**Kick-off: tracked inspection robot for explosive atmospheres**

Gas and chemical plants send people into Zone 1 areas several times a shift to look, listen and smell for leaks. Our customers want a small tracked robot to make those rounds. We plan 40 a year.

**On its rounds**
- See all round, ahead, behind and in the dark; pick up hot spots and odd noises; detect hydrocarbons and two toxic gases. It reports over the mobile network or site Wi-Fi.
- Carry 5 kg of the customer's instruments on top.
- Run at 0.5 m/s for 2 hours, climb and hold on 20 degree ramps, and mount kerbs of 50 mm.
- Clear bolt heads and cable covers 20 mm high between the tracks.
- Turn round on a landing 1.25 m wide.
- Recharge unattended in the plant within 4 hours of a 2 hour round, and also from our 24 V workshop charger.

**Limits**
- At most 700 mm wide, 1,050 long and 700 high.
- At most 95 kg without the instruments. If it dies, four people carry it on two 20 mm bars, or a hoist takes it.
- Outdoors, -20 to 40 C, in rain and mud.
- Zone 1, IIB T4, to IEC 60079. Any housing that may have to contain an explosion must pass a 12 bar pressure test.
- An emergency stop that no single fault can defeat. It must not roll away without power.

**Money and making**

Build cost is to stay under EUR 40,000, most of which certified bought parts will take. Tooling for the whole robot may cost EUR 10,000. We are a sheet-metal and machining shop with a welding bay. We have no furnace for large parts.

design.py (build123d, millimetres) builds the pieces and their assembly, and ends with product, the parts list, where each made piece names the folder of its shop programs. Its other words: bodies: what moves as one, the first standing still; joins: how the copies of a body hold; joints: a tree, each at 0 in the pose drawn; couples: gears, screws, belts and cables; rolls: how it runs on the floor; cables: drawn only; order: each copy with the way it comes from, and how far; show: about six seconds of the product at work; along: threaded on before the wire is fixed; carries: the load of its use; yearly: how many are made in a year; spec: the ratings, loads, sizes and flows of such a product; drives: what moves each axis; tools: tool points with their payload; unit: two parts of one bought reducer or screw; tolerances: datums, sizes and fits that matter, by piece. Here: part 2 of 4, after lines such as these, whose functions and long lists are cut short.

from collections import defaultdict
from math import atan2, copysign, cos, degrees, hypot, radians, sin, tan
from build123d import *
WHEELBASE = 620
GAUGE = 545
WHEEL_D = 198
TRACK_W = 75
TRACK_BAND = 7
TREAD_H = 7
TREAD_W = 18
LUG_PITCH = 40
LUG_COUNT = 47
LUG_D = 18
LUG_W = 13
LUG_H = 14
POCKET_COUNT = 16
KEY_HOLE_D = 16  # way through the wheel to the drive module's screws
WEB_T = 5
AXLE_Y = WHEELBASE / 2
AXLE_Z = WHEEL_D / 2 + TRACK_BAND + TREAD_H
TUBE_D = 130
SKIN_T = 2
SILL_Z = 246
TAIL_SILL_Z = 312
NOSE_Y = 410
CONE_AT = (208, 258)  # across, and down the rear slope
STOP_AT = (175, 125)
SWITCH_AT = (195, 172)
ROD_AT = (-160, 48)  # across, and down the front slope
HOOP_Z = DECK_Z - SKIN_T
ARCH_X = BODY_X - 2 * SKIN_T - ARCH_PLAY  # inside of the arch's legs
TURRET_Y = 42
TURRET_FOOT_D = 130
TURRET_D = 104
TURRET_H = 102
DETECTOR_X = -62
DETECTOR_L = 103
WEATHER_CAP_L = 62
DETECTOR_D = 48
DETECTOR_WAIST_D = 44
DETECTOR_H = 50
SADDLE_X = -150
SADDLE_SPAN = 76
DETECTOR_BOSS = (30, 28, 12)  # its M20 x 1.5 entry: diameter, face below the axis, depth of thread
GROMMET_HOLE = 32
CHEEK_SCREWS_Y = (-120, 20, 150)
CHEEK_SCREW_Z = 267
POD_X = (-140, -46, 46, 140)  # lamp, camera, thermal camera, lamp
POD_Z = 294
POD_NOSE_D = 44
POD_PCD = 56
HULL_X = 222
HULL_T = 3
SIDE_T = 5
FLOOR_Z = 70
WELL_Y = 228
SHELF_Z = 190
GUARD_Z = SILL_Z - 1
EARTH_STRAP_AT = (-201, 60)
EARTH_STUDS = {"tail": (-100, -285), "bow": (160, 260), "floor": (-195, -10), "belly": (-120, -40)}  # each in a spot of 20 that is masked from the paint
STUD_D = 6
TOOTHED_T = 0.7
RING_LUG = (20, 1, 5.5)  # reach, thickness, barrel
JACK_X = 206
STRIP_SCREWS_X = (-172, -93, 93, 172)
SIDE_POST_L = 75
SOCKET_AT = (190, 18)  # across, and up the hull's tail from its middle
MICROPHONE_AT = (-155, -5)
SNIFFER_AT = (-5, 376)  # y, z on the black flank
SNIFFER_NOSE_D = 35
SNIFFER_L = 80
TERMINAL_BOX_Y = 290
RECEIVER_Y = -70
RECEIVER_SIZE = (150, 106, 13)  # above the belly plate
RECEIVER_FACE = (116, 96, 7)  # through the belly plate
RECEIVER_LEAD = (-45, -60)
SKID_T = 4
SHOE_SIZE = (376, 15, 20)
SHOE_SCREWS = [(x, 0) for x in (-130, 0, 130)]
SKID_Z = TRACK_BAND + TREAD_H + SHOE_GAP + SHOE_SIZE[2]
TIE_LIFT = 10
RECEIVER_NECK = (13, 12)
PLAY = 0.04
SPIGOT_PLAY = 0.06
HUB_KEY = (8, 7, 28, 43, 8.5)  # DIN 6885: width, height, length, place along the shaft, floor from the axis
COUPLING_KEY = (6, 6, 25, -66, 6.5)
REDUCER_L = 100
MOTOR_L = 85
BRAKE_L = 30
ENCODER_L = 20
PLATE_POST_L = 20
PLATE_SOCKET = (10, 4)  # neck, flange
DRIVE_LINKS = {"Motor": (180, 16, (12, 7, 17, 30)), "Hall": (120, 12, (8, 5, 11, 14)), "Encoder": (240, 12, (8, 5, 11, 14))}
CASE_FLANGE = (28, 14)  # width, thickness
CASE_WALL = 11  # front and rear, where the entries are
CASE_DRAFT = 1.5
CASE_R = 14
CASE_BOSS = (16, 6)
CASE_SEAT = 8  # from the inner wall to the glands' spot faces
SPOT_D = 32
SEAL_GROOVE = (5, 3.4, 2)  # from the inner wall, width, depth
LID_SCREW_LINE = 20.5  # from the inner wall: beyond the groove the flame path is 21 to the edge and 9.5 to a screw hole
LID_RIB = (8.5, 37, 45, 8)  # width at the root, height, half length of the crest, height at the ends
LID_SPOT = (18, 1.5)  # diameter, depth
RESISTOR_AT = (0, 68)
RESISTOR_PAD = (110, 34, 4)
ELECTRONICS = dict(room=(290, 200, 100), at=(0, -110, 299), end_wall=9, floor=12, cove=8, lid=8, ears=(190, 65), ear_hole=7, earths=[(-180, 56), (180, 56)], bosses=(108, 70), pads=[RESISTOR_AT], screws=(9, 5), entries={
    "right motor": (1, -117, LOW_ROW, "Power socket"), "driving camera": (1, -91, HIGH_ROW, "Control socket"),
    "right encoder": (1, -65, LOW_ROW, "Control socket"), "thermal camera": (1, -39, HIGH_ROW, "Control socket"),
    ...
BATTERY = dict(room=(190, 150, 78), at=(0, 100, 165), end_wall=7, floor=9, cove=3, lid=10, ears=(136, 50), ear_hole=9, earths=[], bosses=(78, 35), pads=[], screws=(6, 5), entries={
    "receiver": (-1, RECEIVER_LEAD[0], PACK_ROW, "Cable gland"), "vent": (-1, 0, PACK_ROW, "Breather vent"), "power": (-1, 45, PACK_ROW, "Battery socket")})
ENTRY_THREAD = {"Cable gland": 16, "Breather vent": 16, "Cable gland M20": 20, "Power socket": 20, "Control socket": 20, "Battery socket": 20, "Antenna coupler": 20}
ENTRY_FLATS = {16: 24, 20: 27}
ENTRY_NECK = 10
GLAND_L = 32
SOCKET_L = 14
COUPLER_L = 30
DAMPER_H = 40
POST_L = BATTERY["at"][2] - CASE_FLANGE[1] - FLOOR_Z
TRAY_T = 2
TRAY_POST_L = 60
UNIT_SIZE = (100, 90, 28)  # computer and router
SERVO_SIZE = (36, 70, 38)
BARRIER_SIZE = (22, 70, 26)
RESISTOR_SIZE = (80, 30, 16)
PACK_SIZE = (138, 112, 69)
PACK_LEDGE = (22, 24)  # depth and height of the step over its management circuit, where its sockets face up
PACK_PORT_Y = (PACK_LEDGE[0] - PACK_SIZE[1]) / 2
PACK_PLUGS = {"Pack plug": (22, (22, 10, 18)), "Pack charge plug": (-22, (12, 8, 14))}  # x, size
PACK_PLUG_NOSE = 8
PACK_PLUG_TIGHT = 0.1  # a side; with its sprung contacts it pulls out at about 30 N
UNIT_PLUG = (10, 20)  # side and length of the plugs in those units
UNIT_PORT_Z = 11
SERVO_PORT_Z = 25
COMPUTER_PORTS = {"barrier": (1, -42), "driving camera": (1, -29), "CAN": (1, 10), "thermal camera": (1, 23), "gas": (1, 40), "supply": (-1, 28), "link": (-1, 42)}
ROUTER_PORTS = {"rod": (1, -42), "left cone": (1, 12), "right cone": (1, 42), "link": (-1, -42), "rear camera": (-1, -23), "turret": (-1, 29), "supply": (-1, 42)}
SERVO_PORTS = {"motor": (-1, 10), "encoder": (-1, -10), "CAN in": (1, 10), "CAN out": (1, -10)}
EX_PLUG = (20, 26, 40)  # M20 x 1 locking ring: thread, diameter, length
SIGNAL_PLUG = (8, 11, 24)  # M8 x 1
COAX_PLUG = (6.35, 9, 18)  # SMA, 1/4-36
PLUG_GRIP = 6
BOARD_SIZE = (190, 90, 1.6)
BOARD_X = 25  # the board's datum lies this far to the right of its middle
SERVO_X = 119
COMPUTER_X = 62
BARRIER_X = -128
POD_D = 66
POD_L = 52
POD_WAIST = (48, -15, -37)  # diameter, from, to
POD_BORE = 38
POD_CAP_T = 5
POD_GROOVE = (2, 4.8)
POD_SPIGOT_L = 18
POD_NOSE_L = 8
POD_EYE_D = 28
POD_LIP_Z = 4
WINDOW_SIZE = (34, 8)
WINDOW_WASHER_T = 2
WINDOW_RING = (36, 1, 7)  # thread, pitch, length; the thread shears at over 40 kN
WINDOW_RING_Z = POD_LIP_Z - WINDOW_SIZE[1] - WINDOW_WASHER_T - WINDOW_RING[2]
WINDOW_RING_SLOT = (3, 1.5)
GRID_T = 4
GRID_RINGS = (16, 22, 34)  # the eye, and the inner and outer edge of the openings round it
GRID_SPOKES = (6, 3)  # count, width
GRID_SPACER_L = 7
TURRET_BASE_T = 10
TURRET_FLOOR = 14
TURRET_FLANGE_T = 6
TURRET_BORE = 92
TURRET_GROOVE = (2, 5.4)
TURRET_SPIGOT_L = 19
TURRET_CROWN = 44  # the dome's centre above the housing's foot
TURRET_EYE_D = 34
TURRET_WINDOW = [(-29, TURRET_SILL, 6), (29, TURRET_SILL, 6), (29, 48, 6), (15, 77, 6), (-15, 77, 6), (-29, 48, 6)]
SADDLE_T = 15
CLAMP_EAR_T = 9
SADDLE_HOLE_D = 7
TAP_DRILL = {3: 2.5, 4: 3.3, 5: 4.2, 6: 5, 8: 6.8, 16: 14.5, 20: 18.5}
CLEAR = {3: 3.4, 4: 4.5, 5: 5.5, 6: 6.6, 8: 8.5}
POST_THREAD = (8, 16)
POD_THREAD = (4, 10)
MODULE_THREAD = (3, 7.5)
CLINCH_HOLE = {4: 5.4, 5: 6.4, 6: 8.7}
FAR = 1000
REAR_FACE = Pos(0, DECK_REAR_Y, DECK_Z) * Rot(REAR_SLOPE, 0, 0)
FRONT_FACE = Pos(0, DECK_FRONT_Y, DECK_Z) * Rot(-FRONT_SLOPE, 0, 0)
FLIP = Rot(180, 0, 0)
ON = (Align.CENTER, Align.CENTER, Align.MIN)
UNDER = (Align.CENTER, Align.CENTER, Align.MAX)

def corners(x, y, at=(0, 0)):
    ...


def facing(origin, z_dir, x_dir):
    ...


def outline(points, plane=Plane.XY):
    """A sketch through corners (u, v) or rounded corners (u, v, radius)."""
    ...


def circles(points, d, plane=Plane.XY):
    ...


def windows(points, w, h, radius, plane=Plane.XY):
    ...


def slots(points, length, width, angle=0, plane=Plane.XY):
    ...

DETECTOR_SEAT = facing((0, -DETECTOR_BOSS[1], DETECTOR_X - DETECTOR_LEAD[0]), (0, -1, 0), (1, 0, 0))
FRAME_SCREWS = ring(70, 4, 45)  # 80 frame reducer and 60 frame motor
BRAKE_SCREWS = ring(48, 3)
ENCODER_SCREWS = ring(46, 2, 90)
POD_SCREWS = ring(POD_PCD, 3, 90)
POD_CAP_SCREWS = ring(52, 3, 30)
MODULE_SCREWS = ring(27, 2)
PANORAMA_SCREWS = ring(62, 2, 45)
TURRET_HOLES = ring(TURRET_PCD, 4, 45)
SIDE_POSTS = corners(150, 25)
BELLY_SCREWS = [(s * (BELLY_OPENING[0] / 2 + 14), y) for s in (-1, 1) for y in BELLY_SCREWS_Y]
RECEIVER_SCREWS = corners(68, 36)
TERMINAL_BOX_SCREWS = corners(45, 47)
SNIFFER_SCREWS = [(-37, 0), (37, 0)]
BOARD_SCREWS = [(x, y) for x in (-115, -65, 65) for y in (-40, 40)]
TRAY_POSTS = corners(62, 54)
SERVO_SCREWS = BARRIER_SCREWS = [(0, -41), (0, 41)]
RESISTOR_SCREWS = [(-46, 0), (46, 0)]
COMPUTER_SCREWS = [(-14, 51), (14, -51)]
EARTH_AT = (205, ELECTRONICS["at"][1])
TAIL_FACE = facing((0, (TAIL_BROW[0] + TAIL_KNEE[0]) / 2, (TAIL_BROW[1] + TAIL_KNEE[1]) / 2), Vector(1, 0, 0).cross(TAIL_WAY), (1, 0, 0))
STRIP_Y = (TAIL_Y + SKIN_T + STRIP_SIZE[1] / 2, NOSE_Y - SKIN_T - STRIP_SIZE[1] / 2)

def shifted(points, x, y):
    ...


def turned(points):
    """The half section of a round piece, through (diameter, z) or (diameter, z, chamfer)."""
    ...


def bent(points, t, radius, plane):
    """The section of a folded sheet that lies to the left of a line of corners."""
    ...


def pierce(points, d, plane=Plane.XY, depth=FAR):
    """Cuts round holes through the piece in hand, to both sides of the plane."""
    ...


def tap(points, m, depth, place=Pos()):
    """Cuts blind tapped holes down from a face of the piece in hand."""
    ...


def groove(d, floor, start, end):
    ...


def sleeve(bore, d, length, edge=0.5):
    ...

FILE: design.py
# ---------------------------------------------------------------- flameproof cases

def lid_screws(case):
    (w, d, _), (across, along) = case["room"], case["screws"]
    x, y = w / 2 + LID_SCREW_LINE, d / 2 + LID_SCREW_LINE
    return [(x * (2 * i / (across - 1) - 1), y * (2 * j / (along - 1) - 1)) for i in range(across) for j in range(along) if i in (0, across - 1) or j in (0, along - 1)]


def case_outside(case, stock=0):
    """The case's drafted outside, with machining stock on its joint face."""
    (w, d, h), (rim, t), (ear_x, ear_y) = case["room"], CASE_FLANGE, case["ears"]
    x, y = w / 2 + rim, d / 2 + rim
    side = [(x, -y, 8), *[p for e in (-ear_y, ear_y) for p in ((x, e - 15, 5), (ear_x + 14, e - 15, 12), (ear_x + 14, e + 15, 12), (x, e + 15, 5))], (x, y, 8)]
    with BuildPart() as part:
        extrude(windows([(0, 0)], w + 2 * case["end_wall"], d + 2 * CASE_WALL, CASE_R + 8, Plane.XY.offset(-t)), t - h - case["floor"], taper=CASE_DRAFT)
        fillet(faces().sort_by(Axis.Z)[0].edges(), case["cove"] + 7)
        extrude(outline(side + [(-u, -v, r) for u, v, r in side], Plane.XY.offset(-t)), t + stock, taper=-CASE_DRAFT)
        fillet(faces().filter_by(Plane.XY).filter_by_position(Axis.Z, -t - 0.1, -t + 0.1)[0].inner_wires()[0].edges(), 3)
    return part.part


def case_room(case, stock=0):
    """The cored room inside the case, less the bosses and pads on its floor."""
    (w, d, h), grow, (boss, height) = case["room"], stock * tan(radians(CASE_DRAFT)), CASE_BOSS
    with BuildPart() as part:
        extrude(windows([(0, 0)], w + 2 * grow, d + 2 * grow, CASE_R + grow, Plane.XY.offset(stock)), -h - stock, taper=CASE_DRAFT)
        fillet(faces().sort_by(Axis.Z)[0].edges(), case["cove"])
        with Locations(*[(u, v, -h) for u, v in corners(*case["bosses"])]):
            Cone(boss / 2, boss / 2 - (height + stock) / 10, height + stock, align=ON, mode=Mode.SUBTRACT)
        for pad in case["pads"]:  # the case is the braking resistor's heat sink
            extrude(windows([pad], *RESISTOR_PAD[:2], 5, Plane.XY.offset(-h)), RESISTOR_PAD[2] + stock, taper=5, mode=Mode.SUBTRACT)
        fillet([edge for foot in faces().sort_by(Axis.Z)[0].inner_wires() for edge in foot.edges()], 3)
    return part.part


def entry_seat(case, name):
    """The spot face of a threaded entry in a case's wall, with z pointing outward."""
    way, x, z, _ = case["entries"][name]
    return facing((x, way * (case["room"][1] / 2 + CASE_SEAT), z), (0, way, 0), (1, 0, 0))


def machined_case(case):
    outside, room, (_, width, depth) = case_outside(case), case_room(case), SEAL_GROOVE
    with BuildPart() as part:
        add(outside)
        add(room, mode=Mode.SUBTRACT)
        with BuildSketch():
            add(seal_line(case, width / 2))
            add(seal_line(case, -width / 2), mode=Mode.SUBTRACT)
        extrude(amount=-depth, mode=Mode.SUBTRACT)
        pierce(lid_screws(case), 8, depth=CASE_FLANGE[1])
        pierce(corners(*case["ears"]), case["ear_hole"])
        if case["earths"]:
            pierce(case["earths"], STUD_D)
        tap(corners(*case["bosses"]), 4, 7, Pos(0, 0, CASE_BOSS[1] - case["room"][2]))
        for pad in case["pads"]:
            tap(RESISTOR_SCREWS, 4, 7, Pos(*pad, RESISTOR_PAD[2] - case["room"][2]))
        for name, (*_, fitting) in case["entries"].items():
            seat = Plane(entry_seat(case, name))
            extrude(circles([(0, 0)], SPOT_D, seat), 5, mode=Mode.SUBTRACT)
            pierce([(0, 0)], ENTRY_THREAD[fitting], seat, 14)  # M16 and M20 x 1.5, over 8 engaged
    return part.part


def seal_line(case, grow=0):
    """The outline that a lid's seal follows."""
    (w, d, _), out = case["room"], SEAL_GROOVE[0] + grow
    return windows([(0, 0)], w + 2 * out, d + 2 * out, CASE_R + out)


def lid_blank(case, stock=0):
    (w, d, _), rim = case["room"], CASE_FLANGE[0]
    with BuildPart() as part:
        extrude(windows([(0, 0)], w + 2 * rim, d + 2 * rim, 8, Plane.XY.offset(-stock)), case["lid"] + stock)
    return part.part


def ribbed_lid(case, stock=0):
    """A cast lid whose ribs span the short way between the screws, with machining stock on its joint face."""
    (w, d, _), t, (root, height, crest, end) = case["room"], case["lid"], LID_RIB
    x, y, lean = w / 2 + CASE_FLANGE[0], d / 2 + CASE_FLANGE[0], tan(radians(CASE_DRAFT))
    lines = sorted({u for u, _ in lid_screws(case)})[1:-1]
    side = [(root / 2, t, 3), (root / 2 - height * lean, t + height, 2)]
    ribs = [((a + b) / 2 + s * u, z, r) for a, b in zip(lines, lines[1:]) for s in (-1, 1) for u, z, r in side[::-s]]
    with BuildPart() as part:
        extrude(windows([(0, 0)], 2 * (x + stock * lean), 2 * (y + stock * lean), 8 + stock * lean, Plane.XY.offset(-stock)), stock + t + height + 1, taper=CASE_DRAFT)
        extrude(outline([(-FAR, -FAR), (-FAR, t), *ribs, (FAR, t), (FAR, -FAR)], Plane.XZ), FAR, both=True, mode=Mode.INTERSECT)
        for s in (-1, 1):
            extrude(outline([(s * y, t + end), (s * y, FAR), (s * crest, FAR), (s * crest, t + height + 0.5)], Plane.YZ), FAR, both=True, mode=Mode.SUBTRACT)
    return part.part


def make_battery_case():
    return machined_case(BATTERY)


def make_battery_lid():
    blank = lid_blank(BATTERY)
    with BuildPart() as part:
        add(blank)
        pierce(lid_screws(BATTERY), CLEAR[8])
    return part.part


def make_electronics_case():
    return machined_case(ELECTRONICS)


def make_electronics_lid():
    casting, screws = ribbed_lid(ELECTRONICS), lid_screws(ELECTRONICS)
    with BuildPart() as part:
        add(casting)
        extrude(circles(screws, LID_SPOT[0], Plane.XY.offset(ELECTRONICS["lid"])), -LID_SPOT[1], mode=Mode.SUBTRACT)
        pierce(screws, CLEAR[8])
    return part.part


def make_case_post():
    with BuildPart() as part:
        revolve(turned([(0, 0), (20, 0, 0.5), (20, POST_L, 0.5), (0, POST_L)]), Axis.Z)
        tap([(0, 0)], *POST_THREAD, Pos(0, 0, POST_L))
        tap([(0, 0)], *POST_THREAD, FLIP)
    return part.part


LOWER_TRAY_NUTS = [p for s in (-1, 1) for p in shifted(SERVO_SCREWS, s * SERVO_X, 0)]
UPPER_TRAY_NUTS = [p for s in (-1, 1) for p in shifted(COMPUTER_SCREWS, s * COMPUTER_X, 0)] + shifted(BARRIER_SCREWS, BARRIER_X, 0)


def make_lower_tray():
    with BuildPart() as part:
        extrude(windows([(0, 0)], 280, 164, 6), TRAY_T)
        extrude(windows([RESISTOR_AT], RESISTOR_PAD[0] - 2, RESISTOR_PAD[1] + 2, 3), TRAY_T, mode=Mode.SUBTRACT)
        pierce(corners(*ELECTRONICS["bosses"]), 4.8)
        pierce(LOWER_TRAY_NUTS + TRAY_POSTS, CLINCH_HOLE[4])
        pierce(shifted(BOARD_SCREWS, BOARD_X, 0), 4.2)
    return part.part


def make_upper_tray():
    edge = [(114, 48, 6), (88, 48, 3), (88, 61, 6), (-88, 61, 6), (-88, 48, 3), (-140, 48, 6)]
    with BuildPart() as part:
        extrude(outline(edge + [(x, -y, r) for x, y, r in edge[::-1]]), TRAY_T)
        pierce(TRAY_POSTS, 4.8)
        pierce(UPPER_TRAY_NUTS, CLINCH_HOLE[4])
    return part.part


def make_power_board():
    with BuildPart() as part:
        extrude(windows([(-BOARD_X, 0)], *BOARD_SIZE[:2], 3), BOARD_SIZE[2])
        pierce(BOARD_SCREWS, CLEAR[3])
    return part.part


# ---------------------------------------------------------------- pods, turret and detector mount

def make_pod_housing(threaded=True):
    """The window lies against the lip, and its ring screws in behind it, clear of the cap's flame path."""
    m, pitch, _ = WINDOW_RING
    seat, mouth, run_out = m - pitch, WINDOW_RING_Z - 1, POD_LIP_Z - WINDOW_SIZE[1]
    thread = [(m, mouth), (m, run_out), (seat, run_out)] if threaded else [(seat, mouth + pitch / 2)]
    with BuildPart() as part:
        revolve(turned([(POD_EYE_D, POD_NOSE_L, 1), (POD_NOSE_D, POD_NOSE_L, 1), (POD_NOSE_D, 0), (POD_D, 0, 0.5), *groove(POD_D, *POD_WAIST), (POD_D, -POD_L, 0.5),
                        (POD_BORE, -POD_L, 1), (POD_BORE, mouth - (POD_BORE - m) / 2), *thread, (seat, POD_LIP_Z), (POD_EYE_D, POD_LIP_Z)]), Axis.Z)
        tap(POD_SCREWS, *POD_THREAD)
        tap([(x, -y) for x, y in POD_CAP_SCREWS], *POD_THREAD, Pos(0, 0, -POD_L) * FLIP)
    return part.part


def make_window_ring():
    """Clamps a pod's window through a fibre washer, so that the cement only seals. A tube key turns it by its slots."""
    (m, _, length), (width, depth) = WINDOW_RING, WINDOW_RING_SLOT
    blank = sleeve(POD_EYE_D, m, length, 0.6)
    with BuildPart() as part:
        add(blank)
        Box(2 * m, width, depth, align=ON, mode=Mode.SUBTRACT)
    return part.part


def make_window_grid():
    """Guards the germanium. No opening is over 201 mm2; under the 7 J blow of IEC 60079-0 it bears on the pod's nose and stops the ball over 3 short of the window."""
    (eye, inner, outer), (count, width) = GRID_RINGS, GRID_SPOKES
    with BuildSketch() as openings:
        Circle(outer / 2)
        Circle(inner / 2, mode=Mode.SUBTRACT)
        with PolarLocations(outer / 2, count, 90):
            Rectangle(outer / 2, width, mode=Mode.SUBTRACT)
        fillet([v for v in vertices() if abs(v.Y) > 0.01], 1.5)
    with BuildPart() as part:
        with BuildSketch():
            Circle(POD_NOSE_D / 2)
            with PolarLocations(POD_PCD / 4, len(POD_SCREWS), 90):
                SlotCenterToCenter(POD_PCD / 2, 13)
            add(openings.sketch, mode=Mode.SUBTRACT)
        extrude(amount=GRID_T)
        pierce([(0, 0)], eye)
        pierce(POD_SCREWS, 4.8)
    return part.part


def make_pod_cap():
    d = POD_BORE - SPIGOT_PLAY
    with BuildPart() as part:
        revolve(turned([(16, -POD_CAP_T), (POD_D, -POD_CAP_T, 0.5), (POD_D, 0, 0.5), (d, 0), *groove(d, POD_BORE - 3.2, *POD_GROOVE), (d, POD_SPIGOT_L, 0.6),
                        (TAP_DRILL[16], POD_SPIGOT_L), (TAP_DRILL[16], 12 - POD_CAP_T), (16, 12 - POD_CAP_T)]), Axis.Z)
        pierce(POD_CAP_SCREWS, CLEAR[4])
        tap(MODULE_SCREWS, *MODULE_THREAD, Pos(0, 0, POD_SPIGOT_L))
    return part.part


def make_turret_base():
    d, t = TURRET_BORE - SPIGOT_PLAY, TURRET_BASE_T
    with BuildPart() as part:
        revolve(turned([(16, 0), (TURRET_FOOT_D, 0, 0.5), (TURRET_FOOT_D, t, 0.5), (d, t), *groove(d, TURRET_BORE - 4, *[t + z for z in TURRET_GROOVE]), (d, t + TURRET_SPIGOT_L, 1),
                        (80, t + TURRET_SPIGOT_L, 0.5), (80, TURRET_FLOOR), (16, TURRET_FLOOR)]), Axis.Z)
        pierce(TURRET_HOLES, CLEAR[6])
        tap(PANORAMA_SCREWS, *MODULE_THREAD, Pos(0, 0, TURRET_FLOOR))
    return part.part


def bell(d, foot):
    """The half section of a cylinder with a domed top."""
    with BuildSketch(Plane.XZ) as sketch:
        with BuildLine():
            Polyline((0, TURRET_CROWN + d / 2), (0, foot), (d / 2, foot), (d / 2, TURRET_CROWN))
            CenterArc((0, TURRET_CROWN), d / 2, 0, 90)
        make_face()
    return sketch.sketch


def make_turret_housing():
    with BuildPart() as part:
        revolve(bell(TURRET_D, 0), Axis.Z)
        split(bisect_by=Plane.XY.offset(TURRET_H - TURRET_BASE_T), keep=Keep.BOTTOM)
        revolve(turned([(0, 0), (TURRET_FOOT_D, 0, 0.5), (TURRET_FOOT_D, TURRET_FLANGE_T, 0.5), (0, TURRET_FLANGE_T)]), Axis.Z)
        revolve(bell(TURRET_BORE, 0), Axis.Z, mode=Mode.SUBTRACT)
        chamfer(faces().sort_by(Axis.Z)[0].inner_wires()[0].edges(), 1)
        pierce([(0, 0)], TURRET_EYE_D)
        pierce(TURRET_HOLES, CLEAR[6])
        for plane in (Plane.XZ, Plane.YZ):
            extrude(outline(TURRET_WINDOW, plane), TURRET_D, both=True, mode=Mode.SUBTRACT)
    return part.part


def make_detector_saddle(drilled=True):
    """Drawn about the detector's axis, with y up."""
    half = SADDLE_SPAN / 2
    with BuildPart() as part:
        extrude(outline([(-half - 8, -DETECTOR_H, 2), (half + 8, -DETECTOR_H, 2), (half + 8, -0.5, 2), (-half - 8, -0.5, 2)]), SADDLE_T / 2, both=True)
        pierce([(0, 0)], DETECTOR_WAIST_D)
        if drilled:
            pierce([(-half, 0), (half, 0)], SADDLE_HOLE_D, Plane.XZ)
    return part.part


def make_detector_clamp(drilled=True):
    half = SADDLE_SPAN / 2
    with BuildPart() as part:
        with BuildSketch():
            Circle(DETECTOR_WAIST_D / 2 + CLAMP_EAR_T)
            split(bisect_by=Plane.XZ.offset(-0.5), keep=Keep.BOTTOM)
            add(outline([(-half - 8, 0.5), (half + 8, 0.5), (half + 8, CLAMP_EAR_T, 2), (-half - 8, CLAMP_EAR_T, 2)]))
        extrude(amount=SADDLE_T / 2, both=True)
        pierce([(0, 0)], DETECTOR_WAIST_D)
        if drilled:
            pierce([(-half, 0), (half, 0)], SADDLE_HOLE_D, Plane.XZ)
    return part.part


# ---------------------------------------------------------------- bought units

def round_part(*points):
    with BuildPart() as part:
        revolve(turned(list(points)), Axis.Z)
    return part.part


def lug_places():
    """Where the lugs sit on the track's inner face, with x pointing outward; the driven wheel is at -x."""
    half_turn, places = POCKET_COUNT * LUG_PITCH / 2, []
    for k in range(LUG_COUNT):
        side, s = divmod(k * LUG_PITCH, WHEELBASE + half_turn)
        wrapped = 180 * max(s - WHEELBASE, 0) / half_turn
        places.append(Rot(0, 0, 180 * side) * Pos(min(s, WHEELBASE) - AXLE_Y, 0) * Rot(0, 0, 90 - wrapped) * Pos(WHEEL_D / 2, 0))
    return places


def make_track():
    crown = TRACK_BAND + TREAD_H
    bar = outline([(TRACK_BAND - 2, -TREAD_W / 2 - 3), (crown + 1, -TREAD_W / 2), (crown + 1, TREAD_W / 2), (TRACK_BAND - 2, TREAD_W / 2 + 3)])
    lug = outline([(2, -LUG_D / 2), (2, LUG_D / 2), (-LUG_H, LUG_D / 2, LUG_D / 2 - 0.5), (-LUG_H, -LUG_D / 2, LUG_D / 2 - 0.5)])
    with BuildPart() as part:
        with BuildSketch():
            SlotCenterToCenter(WHEELBASE, WHEEL_D + 2 * TRACK_BAND)
            add([place * bar for place in lug_places()])
            SlotCenterToCenter(WHEELBASE, WHEEL_D + 2 * crown, mode=Mode.INTERSECT)
            SlotCenterToCenter(WHEELBASE, WHEEL_D, mode=Mode.SUBTRACT)
        extrude(amount=TRACK_W / 2, both=True)
        with BuildSketch():
            add([place * lug for place in lug_places()])
        extrude(amount=LUG_W / 2, both=True)
    return part.part


def make_reducer_housing():
    with BuildPart() as part:
        revolve(turned([(25.1, 3), (60 - PLAY, 3, 0.5), (60 - PLAY, 0), (80, 0, 1), (80, -REDUCER_L, 1), (50, -REDUCER_L, 0.5),
                        (50, -96), (40, -96), (40, -82.1), (50, -82.1), (50, -25), (25.1, -25)]), Axis.Z)
        pierce(FRAME_SCREWS, 6, depth=12)
        pierce(FRAME_SCREWS, 5, Plane.XY.offset(-REDUCER_L), 14)
    return part.part


def make_reducer_output():
    width, height, length, _, floor = COUPLING_KEY
    with BuildPart() as part:
        revolve(turned([(0, 40), (20 - PLAY, 40, 1), (20 - PLAY, 4), (25, 4), (25, -25.1), (49, -25.1), (49, -62), (0, -62)]), Axis.Z)
        extrude(slots([(0, 25)], length, width - PLAY, 90, Plane.YZ.offset(floor)), height)
    return part.part


def make_reducer_input():
    with BuildPart() as part:
        revolve(turned([(0, -62.2), (32, -62.2), (32, -70), (49.9, -70), (49.9, -82), (32, -82), (32, -95), (14, -95), (14, -68), (0, -68)]), Axis.Z)
        extrude(outline([(0, -2.5), (9.3, -2.5), (9.3, 2.5), (0, 2.5)], Plane.XY.offset(-95)), 27, mode=Mode.SUBTRACT)
    return part.part


def make_motor_rotor():
    with BuildPart() as part:
        revolve(turned([(0, 30), (14 - PLAY, 30, 0.5), (14 - PLAY, -8.1), (33, -8.1), (33, 9.1 - MOTOR_L), (10, 9.1 - MOTOR_L), (10, -130, 0.5), (0, -130)]), Axis.Z)
        extrude(slots([(0, 18)], 20, 5 - PLAY, 90, Plane.YZ.offset(4)), 5)  # DIN 6885 key
    return part.part


def make_motor_stator():
    with BuildPart() as part:
        extrude(windows([(0, 0)], 60, 60, 6), -8)
        revolve(turned([(0, 3), (50 - PLAY, 3, 0.5), (50 - PLAY, 0), (58, 0), (58, -MOTOR_L, 0.5), (0, -MOTOR_L)]), Axis.Z)
        with Locations((-33, 0, 20 - MOTOR_L)):
            Box(14, 18, 26)  # outlet of the phases' lead
        revolve(turned([(0, 3), (14.1, 3), (14.1, -8), (34, -8), (34, 9 - MOTOR_L), (10.1, 9 - MOTOR_L), (10.1, -MOTOR_L), (0, -MOTOR_L)]), Axis.Z, mode=Mode.SUBTRACT)
        pierce(FRAME_SCREWS, 5.5, depth=8)
        pierce(BRAKE_SCREWS, 3, Plane.XY.offset(-MOTOR_L), 7)
    return part.part


def make_brake_magnet():
    with BuildPart() as part:
        revolve(turned([(38, 0), (56, 0, 0.5), (56, -BRAKE_L, 0.5), (12, -BRAKE_L), (12, -7), (38, -7)]), Axis.Z)
        pierce(BRAKE_SCREWS, 3.4)
        pierce(ENCODER_SCREWS, 3, Plane.XY.offset(-BRAKE_L), 8)
    return part.part


def make_encoder_body():
    with BuildPart() as part:
        Cylinder(18, ENCODER_L, align=UNDER)
        extrude(slots([(0, 0)], 54, 8, 90), -2)
        with Locations((19, 0, -ENCODER_L / 2)):
            Box(8, 10, 10)  # outlet of its lead
        extrude(circles([(0, 0)], 30), 3 - ENCODER_L, mode=Mode.SUBTRACT)
        pierce(ENCODER_SCREWS, 3.4)
    return part.part


def boxed_unit(size, feet, hole, foot_t=2, ports=(), port_z=UNIT_PORT_Z):
    """A cased unit with a mounting foot at each of its screws, and the keyed plug that comes with it in each of its ports."""
    with BuildPart() as part:
        extrude(windows([(0, 0)], *size[:2], 3), size[2])
        chamfer(faces().sort_by(Axis.Z)[-1].edges(), 1)
        for x, y in feet:
            inner = (max(min(x, size[0] / 2 - 7), 7 - size[0] / 2), max(min(y, size[1] / 2 - 7), 7 - size[1] / 2))
            extrude(windows([((x + inner[0]) / 2, (y + inner[1]) / 2)], abs(x - inner[0]) + 12, abs(y - inner[1]) + 12, 3), foot_t)
        pierce(feet, hole)
        for way, x in ports:
            with Locations((x, way * (size[1] + UNIT_PLUG[1]) / 2, port_z)):
                Box(*UNIT_PLUG, UNIT_PLUG[0])
    return part.part


def make_terminal_box():
    box = boxed_unit((120, 80, 48), TERMINAL_BOX_SCREWS, 6, 4)
    with BuildPart() as part:
        add(box)
        extrude(circles([(0, 24)], 17, Plane.YZ), 78, both=True)  # its glands
        extrude(circles([(-15, 24), (15, 24)], 17, Plane.XZ), 58)
    return part.part


def make_toxic_gas_detector():
    """Its flange lies behind the cover, and its sensor looks through it."""
    with BuildPart() as part:
        extrude(windows([(0, 0)], 88, 54, 10), -4)
        revolve(turned([*plug_stub(SIGNAL_PLUG, SNIFFER_L), (52, -SNIFFER_L, 4), (52, 0), (SNIFFER_NOSE_D, 0), (SNIFFER_NOSE_D, SKIN_T - 0.3, 0.5), (0, SKIN_T - 0.3)]), Axis.Z)
        pierce(SNIFFER_SCREWS, 6)
    return part.part


def make_charge_receiver():
    (*size, top), (*face, drop) = RECEIVER_SIZE, RECEIVER_FACE
    with BuildPart() as part:
        extrude(windows([(0, 0)], *size, 12), top)
        extrude(windows([(0, 0)], *face, 12), -drop)
        chamfer(faces().sort_by(Axis.Z)[0].edges(), drop - HULL_T)
        extrude(circles(shifted([RECEIVER_LEAD], 0, -RECEIVER_Y), RECEIVER_NECK[0]), top + RECEIVER_NECK[1])  # moulded strain relief
        pierce(RECEIVER_SCREWS, 6)
    return part.part


def pod_module(optic):
    """A camera or lamp on the round plate that screws to a pod's cap."""
    with BuildPart() as part:
        Cylinder(18, 2, align=ON)
        Box(19, 26, 12, align=ON)
        revolve(turned([(0, 12), *optic, (0, optic[-1][1])]), Axis.Z)
        pierce(MODULE_SCREWS, 3.4, depth=2)
    return part.part


def make_panoramic_camera():
    with BuildPart() as part:
        revolve(turned([(0, 0), (72, 0), (72, 2), (50, 2), (50, 68, 6), (0, 68)]), Axis.Z)
        for plane in (Plane.XZ, Plane.YZ):
            extrude(circles([(0, 44)], 20, plane), 33, both=True)
        pierce(PANORAMA_SCREWS, 3.4, depth=2)
    return part.part


def make_turret_window():
    foot = TURRET_SPIGOT_L + 1
    with BuildPart() as part:
        revolve(bell(TURRET_BORE - 0.4, foot), Axis.Z)
        revolve(bell(TURRET_BORE - 12, foot), Axis.Z, mode=Mode.SUBTRACT)
    return part.part


def make_gas_detector():
    waist, (d, reach, depth) = DETECTOR_X - SADDLE_X, DETECTOR_BOSS
    seat = Plane(DETECTOR_SEAT)
    with BuildPart() as part:
        revolve(turned([(0, 0), (DETECTOR_D, 0, 3), *groove(DETECTOR_D, DETECTOR_WAIST_D, waist - SADDLE_T / 2 - 0.2, waist + SADDLE_T / 2 + 0.2),
                        (DETECTOR_D, DETECTOR_L), (0, DETECTOR_L)]), Axis.Z)
        extrude(circles([(0, 0)], d, seat), -reach)
        pierce([(0, 0)], ENTRY_THREAD["Control socket"], seat, depth)
    return part.part


def make_weather_cap():
    ribs = [p for z in range(10, 50, 10) for p in ((DETECTOR_D, z), (DETECTOR_D - 8, z), (DETECTOR_D - 8, z + 3), (DETECTOR_D, z + 3))]
    return round_part((0, 0), (DETECTOR_D, 0), *ribs, (DETECTOR_D, WEATHER_CAP_L, 5), (0, WEATHER_CAP_L))


def cable_plug(thread, d, length):
    return round_part((0, PLUG_GRIP), (thread, PLUG_GRIP), (thread, 0), (d, 0), (d, length, 1), (0, length))


def make_cable_tie():
    with BuildPart() as part:
        extrude(windows([(0, 0)], 19, 19, 2), 4)
        extrude(circles([(0, TIE_LIFT)], 13, Plane.YZ), 2.4, both=True)
        pierce([(0, TIE_LIFT)], 9.4, Plane.YZ)  # each tie is pulled tight on its cable
    return part.part


def make_thermal_pad():
    with BuildPart() as part:
        Box(80, 70, 2.5, align=ON)
    return part.part


def plug_stub(plug, depth):
    """The threaded socket for a plug on a unit's back, from the axis outward."""
    end = -depth - PLUG_GRIP - 1
    return [(0, end), (plug[0], end, 0.4), (plug[0], -depth)]


def panel_unit(m, depth, *head, plug=None):
    """A unit that stands on a panel, with a threaded neck through it and perhaps a socket for a plug behind."""
    return round_part(*(plug_stub(plug, depth) if plug else [(0, -depth)]), (m, -depth, 0.8), (m, 0), *head, (0, head[-1][1]))


def make_main_switch():
    body = panel_unit(22, 30, (32, 0), (32, 12, 2), plug=EX_PLUG)
    with BuildPart() as part:
        add(body)
        extrude(slots([(0, 0)], 38, 10, plane=Plane.XY.offset(12)), 12)
    return part.part


# ---------------------------------------------------------------- standard parts

def hexagon(flats, z=0):
    with BuildSketch(Plane.XY.offset(z)) as sketch:
        RegularPolygon(flats / 2, 6, major_radius=False)
    return sketch.sketch


def cap_screw(m, length):
    head, key = {3: (5.5, 2.5), 4: (7, 3), 5: (8.5, 4), 6: (10, 5), 8: (13, 6)}[m]
    with BuildPart() as part:
        revolve(turned([(0, -length), (m, -length, 0.5), (m, 0), (head, 0), (head, m, m / 10), (0, m)]), Axis.Z)
        extrude(hexagon(key, m), -0.55 * m, mode=Mode.SUBTRACT)
    return part.part


def button_screw(m, length):
    head, key = {4: (7.6, 2.5), 5: (9.5, 3), 6: (10.5, 4), 8: (14, 5)}[m]
    top = 0.55 * m
    with BuildPart() as part:
        with BuildSketch(Plane.XZ):
            with BuildLine():
                Polyline((0.62 * key, top), (0, top), (0, -length), (m / 2 - 0.5, -length), (m / 2, 0.5 - length), (m / 2, 0), (head / 2, 0), (head / 2, 0.15 * top))
                RadiusArc((0.62 * key, top), (head / 2, 0.15 * top), 0.6 * head)
            make_face()
        revolve(axis=Axis.Z)
        extrude(hexagon(key, top), -0.6 * top, mode=Mode.SUBTRACT)
    return part.part


def earth_screw(m, length, flange):
    """A button head on a flange whose teeth cut through the coat; the teeth are left undrawn"""
    screw = button_screw(m, length + 0.8)
    with BuildPart() as part:
        add(Pos(0, 0, 0.8) * screw)
        Cylinder(flange / 2, 0.8, align=ON)
    return part.part


def hex_screw(m, length, flats, head):
    with BuildPart() as part:
        revolve(turned([(0, -length), (m, -length, 0.6), (m, 0), (0, 0)]), Axis.Z)
        extrude(hexagon(flats), head)
    return part.part


def set_screw(m, length):
    with BuildPart() as part:
        revolve(turned([(0, -length), (m, -length, 0.6), (m, 0), (0, 0)]), Axis.Z)
        extrude(hexagon(m / 2), -m / 2, mode=Mode.SUBTRACT)
    return part.part


def nut(m, flats, height):
    with BuildPart() as part:
        extrude(hexagon(flats), height)
        Hole(m / 2)
    return part.part


def clinch_nut(m, d, height):
    return round_part((m, -0.9), (CLINCH_HOLE[m], -0.9), (CLINCH_HOLE[m], 0), (d, 0), (d, height), (m, height))


def plain_ring(bore, d, height, *edge):
    return round_part((bore, 0), (d, 0, *edge), (d, height, *edge), (bore, height))


def parallel_key(key):
    with BuildPart() as part:
        extrude(slots([(0, 0)], key[2], key[0]), key[1])
    return part.part


def hex_post(m, flats, length, stud=None):
    with BuildPart() as part:
        extrude(hexagon(flats), length)
        Cylinder(m / 2, stud or 1.6 * m, align=UNDER)
        pierce([(0, 0)], m, Plane.XY.offset(length), 12)
    return part.part


def o_ring(bore, cord):
    with BuildPart() as part:
        Torus((bore + cord) / 2, cord / 2)
    return part.part


def lid_seal(case):
    path = Pos(0, 0, 1.25 - SEAL_GROOVE[2]) * seal_line(case).wire()
    with BuildPart() as part:
        sweep(circles([(0, 0)], 2.5, Plane(path @ 0, z_dir=path % 0)), path)
    return part.part


def grommet(hole, sheet, bore):
    return round_part((bore, 2), (hole + 4, 2, 1), (hole + 4, 0), (hole, 0), (hole, -sheet), (hole + 2, -sheet), (hole - 1, -sheet - 2), (bore, -sheet - 2))


def make_circlip():
    with BuildPart() as part:
        with BuildSketch():
            with Locations((-0.8, 0)):
                Circle(14.6)
            add(circles([(14, -3.6), (14, 3.6)], 5))
            Circle(23.9 / 2, mode=Mode.SUBTRACT)
            Rectangle(20, 2.6, align=(Align.MIN, Align.CENTER), mode=Mode.SUBTRACT)
            add(circles([(14, -3.6), (14, 3.6)], 2), mode=Mode.SUBTRACT)
        extrude(amount=1.2)
    return part.part


def barrier_gland(m, bore):
    flats = ENTRY_FLATS[m]
    with BuildPart() as part:
        revolve(turned([(0, -ENTRY_NECK), (m, -ENTRY_NECK, 0.5), (m, 0), (flats - 5, 0), (flats - 5, GLAND_L, 2), (0, GLAND_L)]), Axis.Z)
        extrude(hexagon(flats), 5)
        extrude(hexagon(flats, GLAND_L - 14), 9)
        Hole(bore / 2)
    return part.part


def make_cable_gland():
    return barrier_gland(16, 9)


def make_cable_gland_m20():
    return barrier_gland(20, 14)


def ex_socket(length=SOCKET_L, plug=EX_PLUG):
    end = length + PLUG_GRIP + 1
    with BuildPart() as part:
        revolve(turned([(0, -ENTRY_NECK), (20, -ENTRY_NECK, 0.5), (20, 0), (24, 0), (24, length), (plug[0], length), (plug[0], end, 0.4), (0, end)]), Axis.Z)
        extrude(hexagon(ENTRY_FLATS[20]), 6)
    return part.part


def make_battery_socket():
    return ex_socket()


def make_power_socket():
    return ex_socket()


def make_control_socket():
    return ex_socket()


def make_antenna_coupler():
    return ex_socket(COUPLER_L, COAX_PLUG)


def make_breather():
    with BuildPart() as part:
        revolve(turned([(0, -ENTRY_NECK), (16, -ENTRY_NECK), (16, 14, 1), (0, 14)]), Axis.Z)
        extrude(hexagon(19), 8)
    return part.part

def make_brake_disc():
    return round_part((10, -0.2), (37, -0.2), (37, -6.8), (10, -6.8))


def make_encoder_disc():
    return round_part((10, -4), (15, -4), (15, -9), (29, -9), (29, -10), (15, -10), (15, -14), (10, -14))


def drive_socket(name):
    (_, m, (thread, grip, _, _)), (length, flange) = DRIVE_LINKS[name], PLATE_SOCKET
    floor = flange - grip - 1
    return round_part((0, -length), (m, -length, 0.8), (m, 0), (m + 3, 0), (m + 3, flange, 0.5), (thread, flange), (thread, floor), (0, floor))


def drive_plug(name):
    thread, grip, d, length = DRIVE_LINKS[name][2]
    return panel_unit(thread, grip, (d, 0), (d, length, 1))


def make_motor_socket():
    return drive_socket("Motor")


def make_hall_socket():
    return drive_socket("Hall")


def make_encoder_socket():
    return drive_socket("Encoder")


def make_motor_plug():
    return drive_plug("Motor")


def make_hall_plug():
    return drive_plug("Hall")


def make_encoder_plug():
    return drive_plug("Encoder")


def make_signal_plug():
    return cable_plug(*SIGNAL_PLUG)


def make_coax_plug():
    return cable_plug(*COAX_PLUG)


def make_battery_plug():
    return cable_plug(*EX_PLUG)


def make_power_plug():
    return cable_plug(*EX_PLUG)


def make_control_plug():
    return cable_plug(*EX_PLUG)


def make_earthing_strap():
    """Trails on the road under the hull, which the anodised wheels insulate from the tracks."""
    with BuildPart() as part:
        extrude(bent([(-105, -FLOOR_Z), (-70, -FLOOR_Z), (-20, -3), (14, -3)], 3, 10, Plane.YZ), 12.5, both=True)
        pierce([(0, 0)], CLEAR[6])
    return part.part


def make_backing_washer():
    return plain_ring(13, 37, 3)


def make_bearing_inner_ring():
    return round_part((25, 0, 0.8), (33.6, 0), (33.6, 15), (25, 15, 0.8))


def make_bearing_outer_ring():
    return round_part((34, 0), (52, 0, 0.8), (52, 15, 0.8), (34, 15))


def make_lip_seal():
    return round_part((52, 0, 0.5), (52, 7), (31.8, 7), (31.8, 6.4), (34, 5.4), (31.6, 3), (35, 1), (38, 1), (38, 5), (48, 5), (48, 0))


def make_hub_key():
    return parallel_key(HUB_KEY)


def make_coupling_key():
    return parallel_key(COUPLING_KEY)


def make_hub_plug():
    return grommet(22, 3, 0)


def make_wheel_plug():
    return grommet(KEY_HOLE_D, WEB_T, 0)


def make_grommet():
    return grommet(GROMMET_HOLE, SKIN_T, EX_PLUG[1] + 1)


def make_cap_o_ring():
    return o_ring(96, 2.5)


def make_turret_o_ring():
    return o_ring(88, 2.5)


def make_pod_o_ring():
    return o_ring(34, 2)


def make_shaft_o_ring():
    return o_ring(25, 1.5)


def make_battery_lid_o_ring():
    return lid_seal(BATTERY)


def make_electronics_lid_o_ring():
    return lid_seal(ELECTRONICS)


def plug_key(size, plane=Plane.XY, grow=0):
    """The nose of a pack's plug, which two cut corners let in one way only."""
    x, y = size[0] / 2 - 1 + grow, size[1] / 2 - 1 + grow
    return outline([(-x, -y), (x - 2, -y), (x, 2 - y), (x, y - 2), (x - 2, y), (-x, y)], plane)


def pack_plug(name):
    size = PACK_PLUGS[name][1]
    with BuildPart() as part:
        extrude(windows([(0, 0)], *size[:2], 1), size[2])
        extrude(plug_key(size, grow=PACK_PLUG_TIGHT), -PACK_PLUG_NOSE)
    return part.part


def make_pack_plug():
    return pack_plug("Pack plug")


def make_pack_charge_plug():
    return pack_plug("Pack charge plug")


def make_battery_pack():
    pack, (depth, height) = boxed_unit(PACK_SIZE, corners(*BATTERY["bosses"]), 4.8), PACK_LEDGE
    with BuildPart() as part:
        add(pack)
        with Locations((0, PACK_PORT_Y, height)):
            Box(FAR, depth, FAR, align=ON, mode=Mode.SUBTRACT)
        for x, size in PACK_PLUGS.values():
            extrude(plug_key(size, Plane((x, PACK_PORT_Y, height))), -PACK_PLUG_NOSE - 0.5, mode=Mode.SUBTRACT)
    return part.part


def make_servo_drive():
    return boxed_unit(SERVO_SIZE, SERVO_SCREWS, 4.8, ports=SERVO_PORTS.values(), port_z=SERVO_PORT_Z)


def make_computer():
    return boxed_unit(UNIT_SIZE, COMPUTER_SCREWS, 4.8, ports=COMPUTER_PORTS.values())


def make_router():
    return boxed_unit(UNIT_SIZE, COMPUTER_SCREWS, 4.8, ports=ROUTER_PORTS.values())


def make_safety_barrier():
    return boxed_unit(BARRIER_SIZE, BARRIER_SCREWS, 4.8)


def make_braking_resistor():
    return boxed_unit(RESISTOR_SIZE, RESISTOR_SCREWS, 4.8)


def make_damper():
    return round_part((0, -10), (6, -10, 0.5), (6, 0), (30, 0), (30, DAMPER_H), (6, DAMPER_H), (6, DAMPER_H - 10), (0, DAMPER_H - 10))


def make_camera_module():
    return pod_module([(17, 12), (17, 27, 1)])


def make_thermal_camera():
    return pod_module([(19, 12), (19, 26, 2)])


def make_led_lamp():
    return pod_module([(10, 12), (20, 28)])


def make_pod_window():
    return plain_ring(0, *WINDOW_SIZE, 0.5)


def make_germanium_window():
    return plain_ring(0, *WINDOW_SIZE, 0.5)


def make_window_washer():
    return plain_ring(POD_EYE_D, WINDOW_SIZE[0], WINDOW_WASHER_T)


def make_grid_spacer():
    return plain_ring(4.3, 8, GRID_SPACER_L)


def make_microphone():
    return panel_unit(22, 30, (52, 0), (52, 16, 3), plug=SIGNAL_PLUG)


def make_charge_socket():
    return panel_unit(22, 30, (30, 0), (30, 4), (26, 4), (26, 16, 3), plug=EX_PLUG)


def make_emergency_stop_button():
    return panel_unit(22, 45, (32, 0), (32, 12, 2), (22, 12), (22, 19), (38, 21), (38, 34, 5), plug=EX_PLUG)


def make_cone_antenna():
    return panel_unit(12, 14, (28, 0), (28, 5), (7, 54, 1.5), plug=COAX_PLUG)


def make_rod_antenna():
    return panel_unit(12, 14, (20, 0), (20, 14, 2), (14, 14), (13, 146, 3), plug=COAX_PLUG)


def make_panel_nut_m12():
    return nut(12, 17, 4)


def make_panel_nut_m16():
    return nut(16, 19, 4)


def make_panel_nut_m22():
    return nut(22, 27, 5)


def make_guard_spacer():
    return hex_post(5, 10, SIDE_POST_L)


def make_tray_spacer():
    return hex_post(4, 7, TRAY_POST_L)


def make_plate_spacer():
    return hex_post(3, 5.5, PLATE_POST_L, 8)


def make_board_standoff():
    return plain_ring(3, 4.2, 10)


def make_hatch_standoff():
    return plain_ring(5, 7.1, 16)


def make_clinch_nut_m4():
    return clinch_nut(4, 7.9, 2)


def make_clinch_nut_m5():
    return clinch_nut(5, 8.7, 2)


def make_clinch_nut_m6():
    return clinch_nut(6, 11, 4)


def make_cap_screw_m3x8():
    return cap_screw(3, 8)


def make_cap_screw_m3x35():
    return cap_screw(3, 35)


def make_cap_screw_m4x12():
    return cap_screw(4, 12)


def make_cap_screw_m5x12():
    return cap_screw(5, 12)


def make_cap_screw_m5x20():
    return cap_screw(5, 20)


def make_cap_screw_m6x20():
    return cap_screw(6, 20)


def make_cap_screw_m6x25():
    return cap_screw(6, 25)


def make_cap_screw_m6x65():
    return cap_screw(6, 65)


def make_cap_screw_m8x16():
    return cap_screw(8, 16)


def make_cap_screw_m8x20():
    return cap_screw(8, 20)


def make_cap_screw_m8x25():
    return cap_screw(8, 25)


def make_button_screw_m4x8():
    return button_screw(4, 8)


def make_button_screw_m4x20():
    return button_screw(4, 20)


def make_earth_screw_m4x10():
    return earth_screw(4, 10, 9.4)


def make_earth_screw_m5x10():
    return earth_screw(5, 10, 11.8)


def make_button_screw_m5x10():
    return button_screw(5, 10)


def make_button_screw_m6x12():
    return button_screw(6, 12)


def make_wheel_screw_m8x40():
    return button_screw(8, 40)


def make_jack_screw_m6x30():
    return hex_screw(6, 30, 10, 4)


def make_set_screw_m6x10():
    return set_screw(6, 10)


def make_dowel():
    return plain_ring(0, 4, 12, 0.4)


def make_clinch_stud_m5():
    return round_part((0, 0), (5, 0), (5, 12, 0.6), (0, 12))


def make_clinch_stud_m6():
    return round_part((0, 0), (STUD_D, 0), (STUD_D, 12, 0.6), (0, 12))


def make_flange_nut_m6():
    with BuildPart() as part:
        extrude(hexagon(10), 6)
        Cylinder(7.1, 1.1, align=ON)
        Hole(3)
    return part.part


def make_toothed_washer_m6():
    return plain_ring(6.4, 11, TOOTHED_T)


def make_toothed_washer_m8():
    return plain_ring(8.4, 15, TOOTHED_T)


def make_ring_lug():
    reach, t, barrel = RING_LUG
    with BuildPart() as part:
        Cylinder(6, t, align=ON)
        Box(reach - 4, barrel + 1, t, align=(Align.MIN, Align.CENTER, Align.MIN))
        extrude(circles([(0, (barrel + t) / 2)], barrel, Plane.YZ.offset(reach)), -9)
        pierce([(0, 0)], 6.4)
    return part.part


def make_nut_m5():
    return nut(5, 8, 4.7)


def make_lock_nut_m6():
    return nut(6, 10, 5.2)


def make_washer_m8():
    return plain_ring(8.4, 16, 1.6)


# ---------------------------------------------------------------- where each copy sits, in the order of assembly

PLACES = defaultdict(list)
BODIES = defaultdict(list, hull=[])
JOINS = []
UP, DOWN = Vector(0, 0, 1), Vector(0, 0, -1)
FORWARD, RIGHT = Vector(0, 1, 0), Vector(1, 0, 0)
LEFT_DRIVE = facing((0, -AXLE_Y, AXLE_Z), -RIGHT, FORWARD)
RIGHT_DRIVE = facing((0, AXLE_Y, AXLE_Z), RIGHT, -FORWARD)
TRAY = Pos(ELECTRONICS["at"]) * Pos(0, 0, CASE_BOSS[1] - ELECTRONICS["room"][2] + TRAY_T)
UPPER_TRAY = TRAY * Pos(0, 0, TRAY_POST_L + TRAY_T)
BOARD = TRAY * Pos(BOARD_X, 0)
SERVOS = {"left": Pos(SERVO_X, 0), "right": Rot(0, 0, 180) * Pos(SERVO_X, 0)}  # on the lower tray, each next to its module's sockets
LEADS_UP = Rot(0, 0, -90)  # turns a module's x from the robot's middle to its top
SNIFFERS = [facing((s * ARCH_X, *SNIFFER_AT), RIGHT * s, FORWARD) for s in (-1, 1)]
TURRET = Pos(0, TURRET_Y, HOOP_Z) * Rot(0, 0, 45)
DETECTOR = facing((DETECTOR_X, TURRET_Y, HOOP_Z + DETECTOR_H), -RIGHT, -FORWARD)
DETECTOR_ENTRY = DETECTOR * DETECTOR_SEAT
PACK = Pos(BATTERY["at"]) * Pos(0, 0, CASE_BOSS[1] - BATTERY["room"][2])
NOSE_PODS = [facing((x, NOSE_Y - SKIN_T, POD_Z), FORWARD, -RIGHT) for x in POD_X]
JACKS = [facing((s * JACK_X, WELL_Y, AXLE_Z), FORWARD, RIGHT) for s in (-1, 1)]
TAIL_POD = TAIL_FACE * Pos(0, 0, -HULL_T)
STRIPS = [Pos(0, y, z) for y, z in zip(STRIP_Y, (TAIL_SILL_Z, SILL_Z))]
STRIP_HOLES = [(x, 0) for x in STRIP_SCREWS_X]
CONES = [REAR_FACE * Pos(s * CONE_AT[0], -CONE_AT[1]) for s in (-1, 1)]
STOP, SWITCH = (REAR_FACE * Pos(x, -y) for x, y in (STOP_AT, SWITCH_AT))
HOOD_UNITS = [("Emergency stop button", STOP, 22, 45, "Control plug", EX_PLUG), ("Main switch", SWITCH, 22, 30, "Control plug", EX_PLUG),
              *[("Cone antenna", cone, 12, 14, "Coax plug", COAX_PLUG) for cone in CONES]]  # piece, place, thread and length of its neck, plug
ROD = FRONT_FACE * Pos(ROD_AT[0], ROD_AT[1], -SKIN_T)
SOCKET, MICROPHONE = (TAIL_FACE * Pos(x, y) for x, y in (SOCKET_AT, MICROPHONE_AT))
# Bonding points: the bare face that each lug lies on, with x along its strap
BONDS = {"hood": facing((0, STRIP_Y[0], TAIL_SILL_Z + HULL_T), UP, FORWARD), "tail": facing((*EARTH_STUDS["tail"], SHELF_Z + HULL_T), UP, -RIGHT),
         "nose": facing((0, STRIP_Y[1], SILL_Z + HULL_T), UP, -FORWARD), "bow": facing((*EARTH_STUDS["bow"], SHELF_Z + HULL_T), UP, RIGHT),
         "belly": facing((*EARTH_STUDS["belly"], FLOOR_Z), UP, -FORWARD), "floor": facing((*EARTH_STUDS["floor"], FLOOR_Z + HULL_T), UP, -FORWARD)}
GUARD_BONDS = [facing((s * EARTH_AT[0], EARTH_AT[1], GUARD_Z), UP, FORWARD) for s in (-1, 1)]
CASE_BONDS = [Pos(ELECTRONICS["at"]) * facing((x, y, 0), UP, -FORWARD) for x, y in ELECTRONICS["earths"]]


def axis(place):
    return place.z_axis.direction


def along(place, z):
    return place * Pos(0, 0, z)


def spots(place, points, z=0, turn=Pos()):
    return [place * Pos(x, y, z) * turn for x, y in points]


def copies(piece, places, body="hull"):
    """Notes further copies of a piece and gives their names."""
    first = len(PLACES[piece])
    PLACES[piece] += places if isinstance(places, list) else [places]
    names = [f"{piece}-{k + 1}" for k in range(first, len(PLACES[piece]))]
    BODIES[body] += names
    return names


def put(steps, names, *moves):
    """One step of the order; the moves lead from the place outward."""
    steps.append({"put": names, "from": list(moves[0].normalized()), "travel": moves[0].length} if len(moves) == 1 else {"put": names, "path": [list(m) for m in moves]})
    return names


def fit(steps, piece, places, travel, *then, body="hull", join=()):
    """Fits copies along their own z; a negative travel brings them from behind."""
    names = copies(piece, places, body)
    JOINS.extend([name, *join] for name in names if join)
    return put(steps, names, axis(PLACES[piece][-1]) * travel if isinstance(travel, int) else travel, *then)[0]


def fit_group(steps, name, group, *moves):
    steps.append({"group": name, "steps": group})
    put(steps, ["@" + name], *moves)


def clinch(steps, m, places, sheet, travel=600, *then):
    fit(steps, f"Clinch nut M{m}", places, travel, *then, join=(sheet, "press"))  # the sheet flows into a knurled undercut, as with the standoffs


def fit_lugs(steps, places, fastener):
    """A bonding strap's lug on a toothed washer, greased against the weather."""
    fit(steps, "Toothed washer M6", places, 40)
    fit(steps, "Ring lug", [along(place, TOOTHED_T) for place in places], 40)
    fit(steps, fastener, [along(place, TOOTHED_T + RING_LUG[1]) for place in places], 40)


def fit_earth_stud(steps, name, sheet):
    fit(steps, "Clinch stud M6", along(BONDS[name], -HULL_T), -40, join=(sheet, "press"))
    fit_lugs(steps, [BONDS[name]], "Flange nut M6")


def fit_panel_unit(steps, piece, place, m, sheet, *way_out):
    fit(steps, piece, place, 250)
    fit(steps, f"Panel nut M{m}", along(place, -sheet) * FLIP, *way_out)


def fit_pod(steps, place, module, window, sheet, *moves):
    pod, back, number = [], [], len(PLACES["Pod housing"]) + 1
    cap = along(place, -POD_L)
    housing = fit(pod, "Pod housing", place, 100)
    fit(pod, window, along(place, POD_LIP_Z - WINDOW_SIZE[1]), -100, join=(housing, "glue"))
    fit(pod, "Window washer", along(place, WINDOW_RING_Z + WINDOW_RING[2]), -100)
    fit(pod, "Window ring, thread lock", along(place, WINDOW_RING_Z), -100)  # 5 N m, before the cement sets
    fit(back, "Pod cap", cap, 100)
    fit(back, "Pod O-ring", along(cap, 3.4), 60)
    fit(back, module, along(cap, POD_SPIGOT_L), 60)
    fit(back, "Cap screw M3x8, thread lock", spots(cap, MODULE_SCREWS, POD_SPIGOT_L + 2), 60)
    fit(back, "Cable gland", along(cap, -POD_CAP_T) * FLIP, 60)
    fit_group(pod, f"pod back {number}", back, axis(place) * -100)
    fit(pod, "Cap screw M4x12, thread lock", spots(cap, POD_CAP_SCREWS, -POD_CAP_T, FLIP), 60)
    fit_group(steps, f"pod {number}", pod, *moves)
    if window == "Germanium window":  # its spacers stand on bare spots, which bonds the pod
        fit(steps, "Grid spacer", spots(place, POD_SCREWS, sheet), 150)
        fit(steps, "Window grid", along(place, sheet + GRID_SPACER_L), 150)
        fit(steps, "Button screw M4x20, thread lock", spots(place, POD_SCREWS, sheet + GRID_SPACER_L + GRID_T), 150)
    else:
        fit(steps, "Earth screw M4x10, thread lock", spots(place, POD_SCREWS, sheet), 150)


def flank(side, x):
    """A frame on one side of the robot, with z pointing outward."""
    return facing((side * x, 0, 0), RIGHT * side, FORWARD * side)


def fit_shoe(steps, side, offset):
    place = facing((side * (GAUGE / 2 + offset), 0, SKID_Z), UP, FORWARD)
    fit(steps, "Skid shoe", along(place, -SHOE_SIZE[2] / 2), RIGHT * side * 120)
    fit(steps, "Cap screw M4x12, thread lock", spots(place, SHOE_SCREWS, SKID_T), 30, RIGHT * side * 120)


def build_hull(steps):
    floor = fit(steps, "Hull floor", Pos(), 300)
    clinch(steps, 6, JACKS, floor)
    clinch(steps, 6, spots(Pos(0, 0, FLOOR_Z), [*BELLY_SCREWS, EARTH_STRAP_AT], HULL_T), floor)
    tail = fit(steps, "Hull tail", Pos(), 300, join=(floor, "weld"))
    bow = fit(steps, "Hull bow", Pos(), 300, join=(floor, "weld"))
    clinch(steps, 5, spots(Pos(0, TERMINAL_BOX_Y, SHELF_Z), TERMINAL_BOX_SCREWS, 0, FLIP), bow)
    for s, hand in ((-1, "Left"), (1, "Right")):
        side = fit(steps, "Hull side", flank(1, s * (HULL_X + SIDE_T / 2) - SIDE_T / 2), s * 200)
        JOINS.extend([side, other, "weld"] for other in (floor, tail, bow))  # TIG, in a jig
        clinch(steps, 5, spots(flank(s, HULL_X) * Pos(0, AXLE_Z), SIDE_POSTS, 0, FLIP), side, 100, UP * 300)
        fit(steps, "Skid bracket", facing((s * (HULL_X + SIDE_T), 0, 0), UP, FORWARD * -s), RIGHT * s * 100, join=(side, "weld"))
        group = []
        guard = fit(group, hand + " track guard", Pos(), 200)
        under = Pos(0, 0, GUARD_Z - HULL_T)
        clinch(group, 6, spots(flank(s, ARCH_X - HULL_T), [(s * y, CHEEK_SCREW_Z) for y in CHEEK_SCREWS_Y], 0, FLIP), guard)
        clinch(group, 6, spots(under, [(s * x, y) for x, y in (*corners(*ELECTRONICS["ears"], ELECTRONICS["at"])[2:], EARTH_AT)], 0, FLIP), guard)
        fit_group(steps, hand.lower() + " guard", group, UP * 200)
        JOINS.append([guard, side, "weld"])
    for name, sheet in (("floor", floor), ("tail", tail), ("bow", bow)):
        fit_earth_stud(steps, name, sheet)
    # Turned by a spanner from below, the jack screws' heads push the front module forward until each run of track has 300 N,
    # of which the slack run keeps 55 at peak torque. The module's screws are then tightened through the wheels' key holes, two at each turn of a wheel.
    fit(steps, "Lock nut M6", [along(jack, 4) for jack in JACKS], 250)
    fit(steps, "Jack screw M6x30", [along(jack, AXLE_Y - TUBE_D / 2 - WELL_Y - 4) for jack in JACKS], 250)


def fit_between_flanges(steps, screw, face, points):
    """These screws come in from the side, and their driver along the axis."""
    for place in spots(face, points):
        fit(steps, screw, place, 25, (place.position - face.position) * 2)
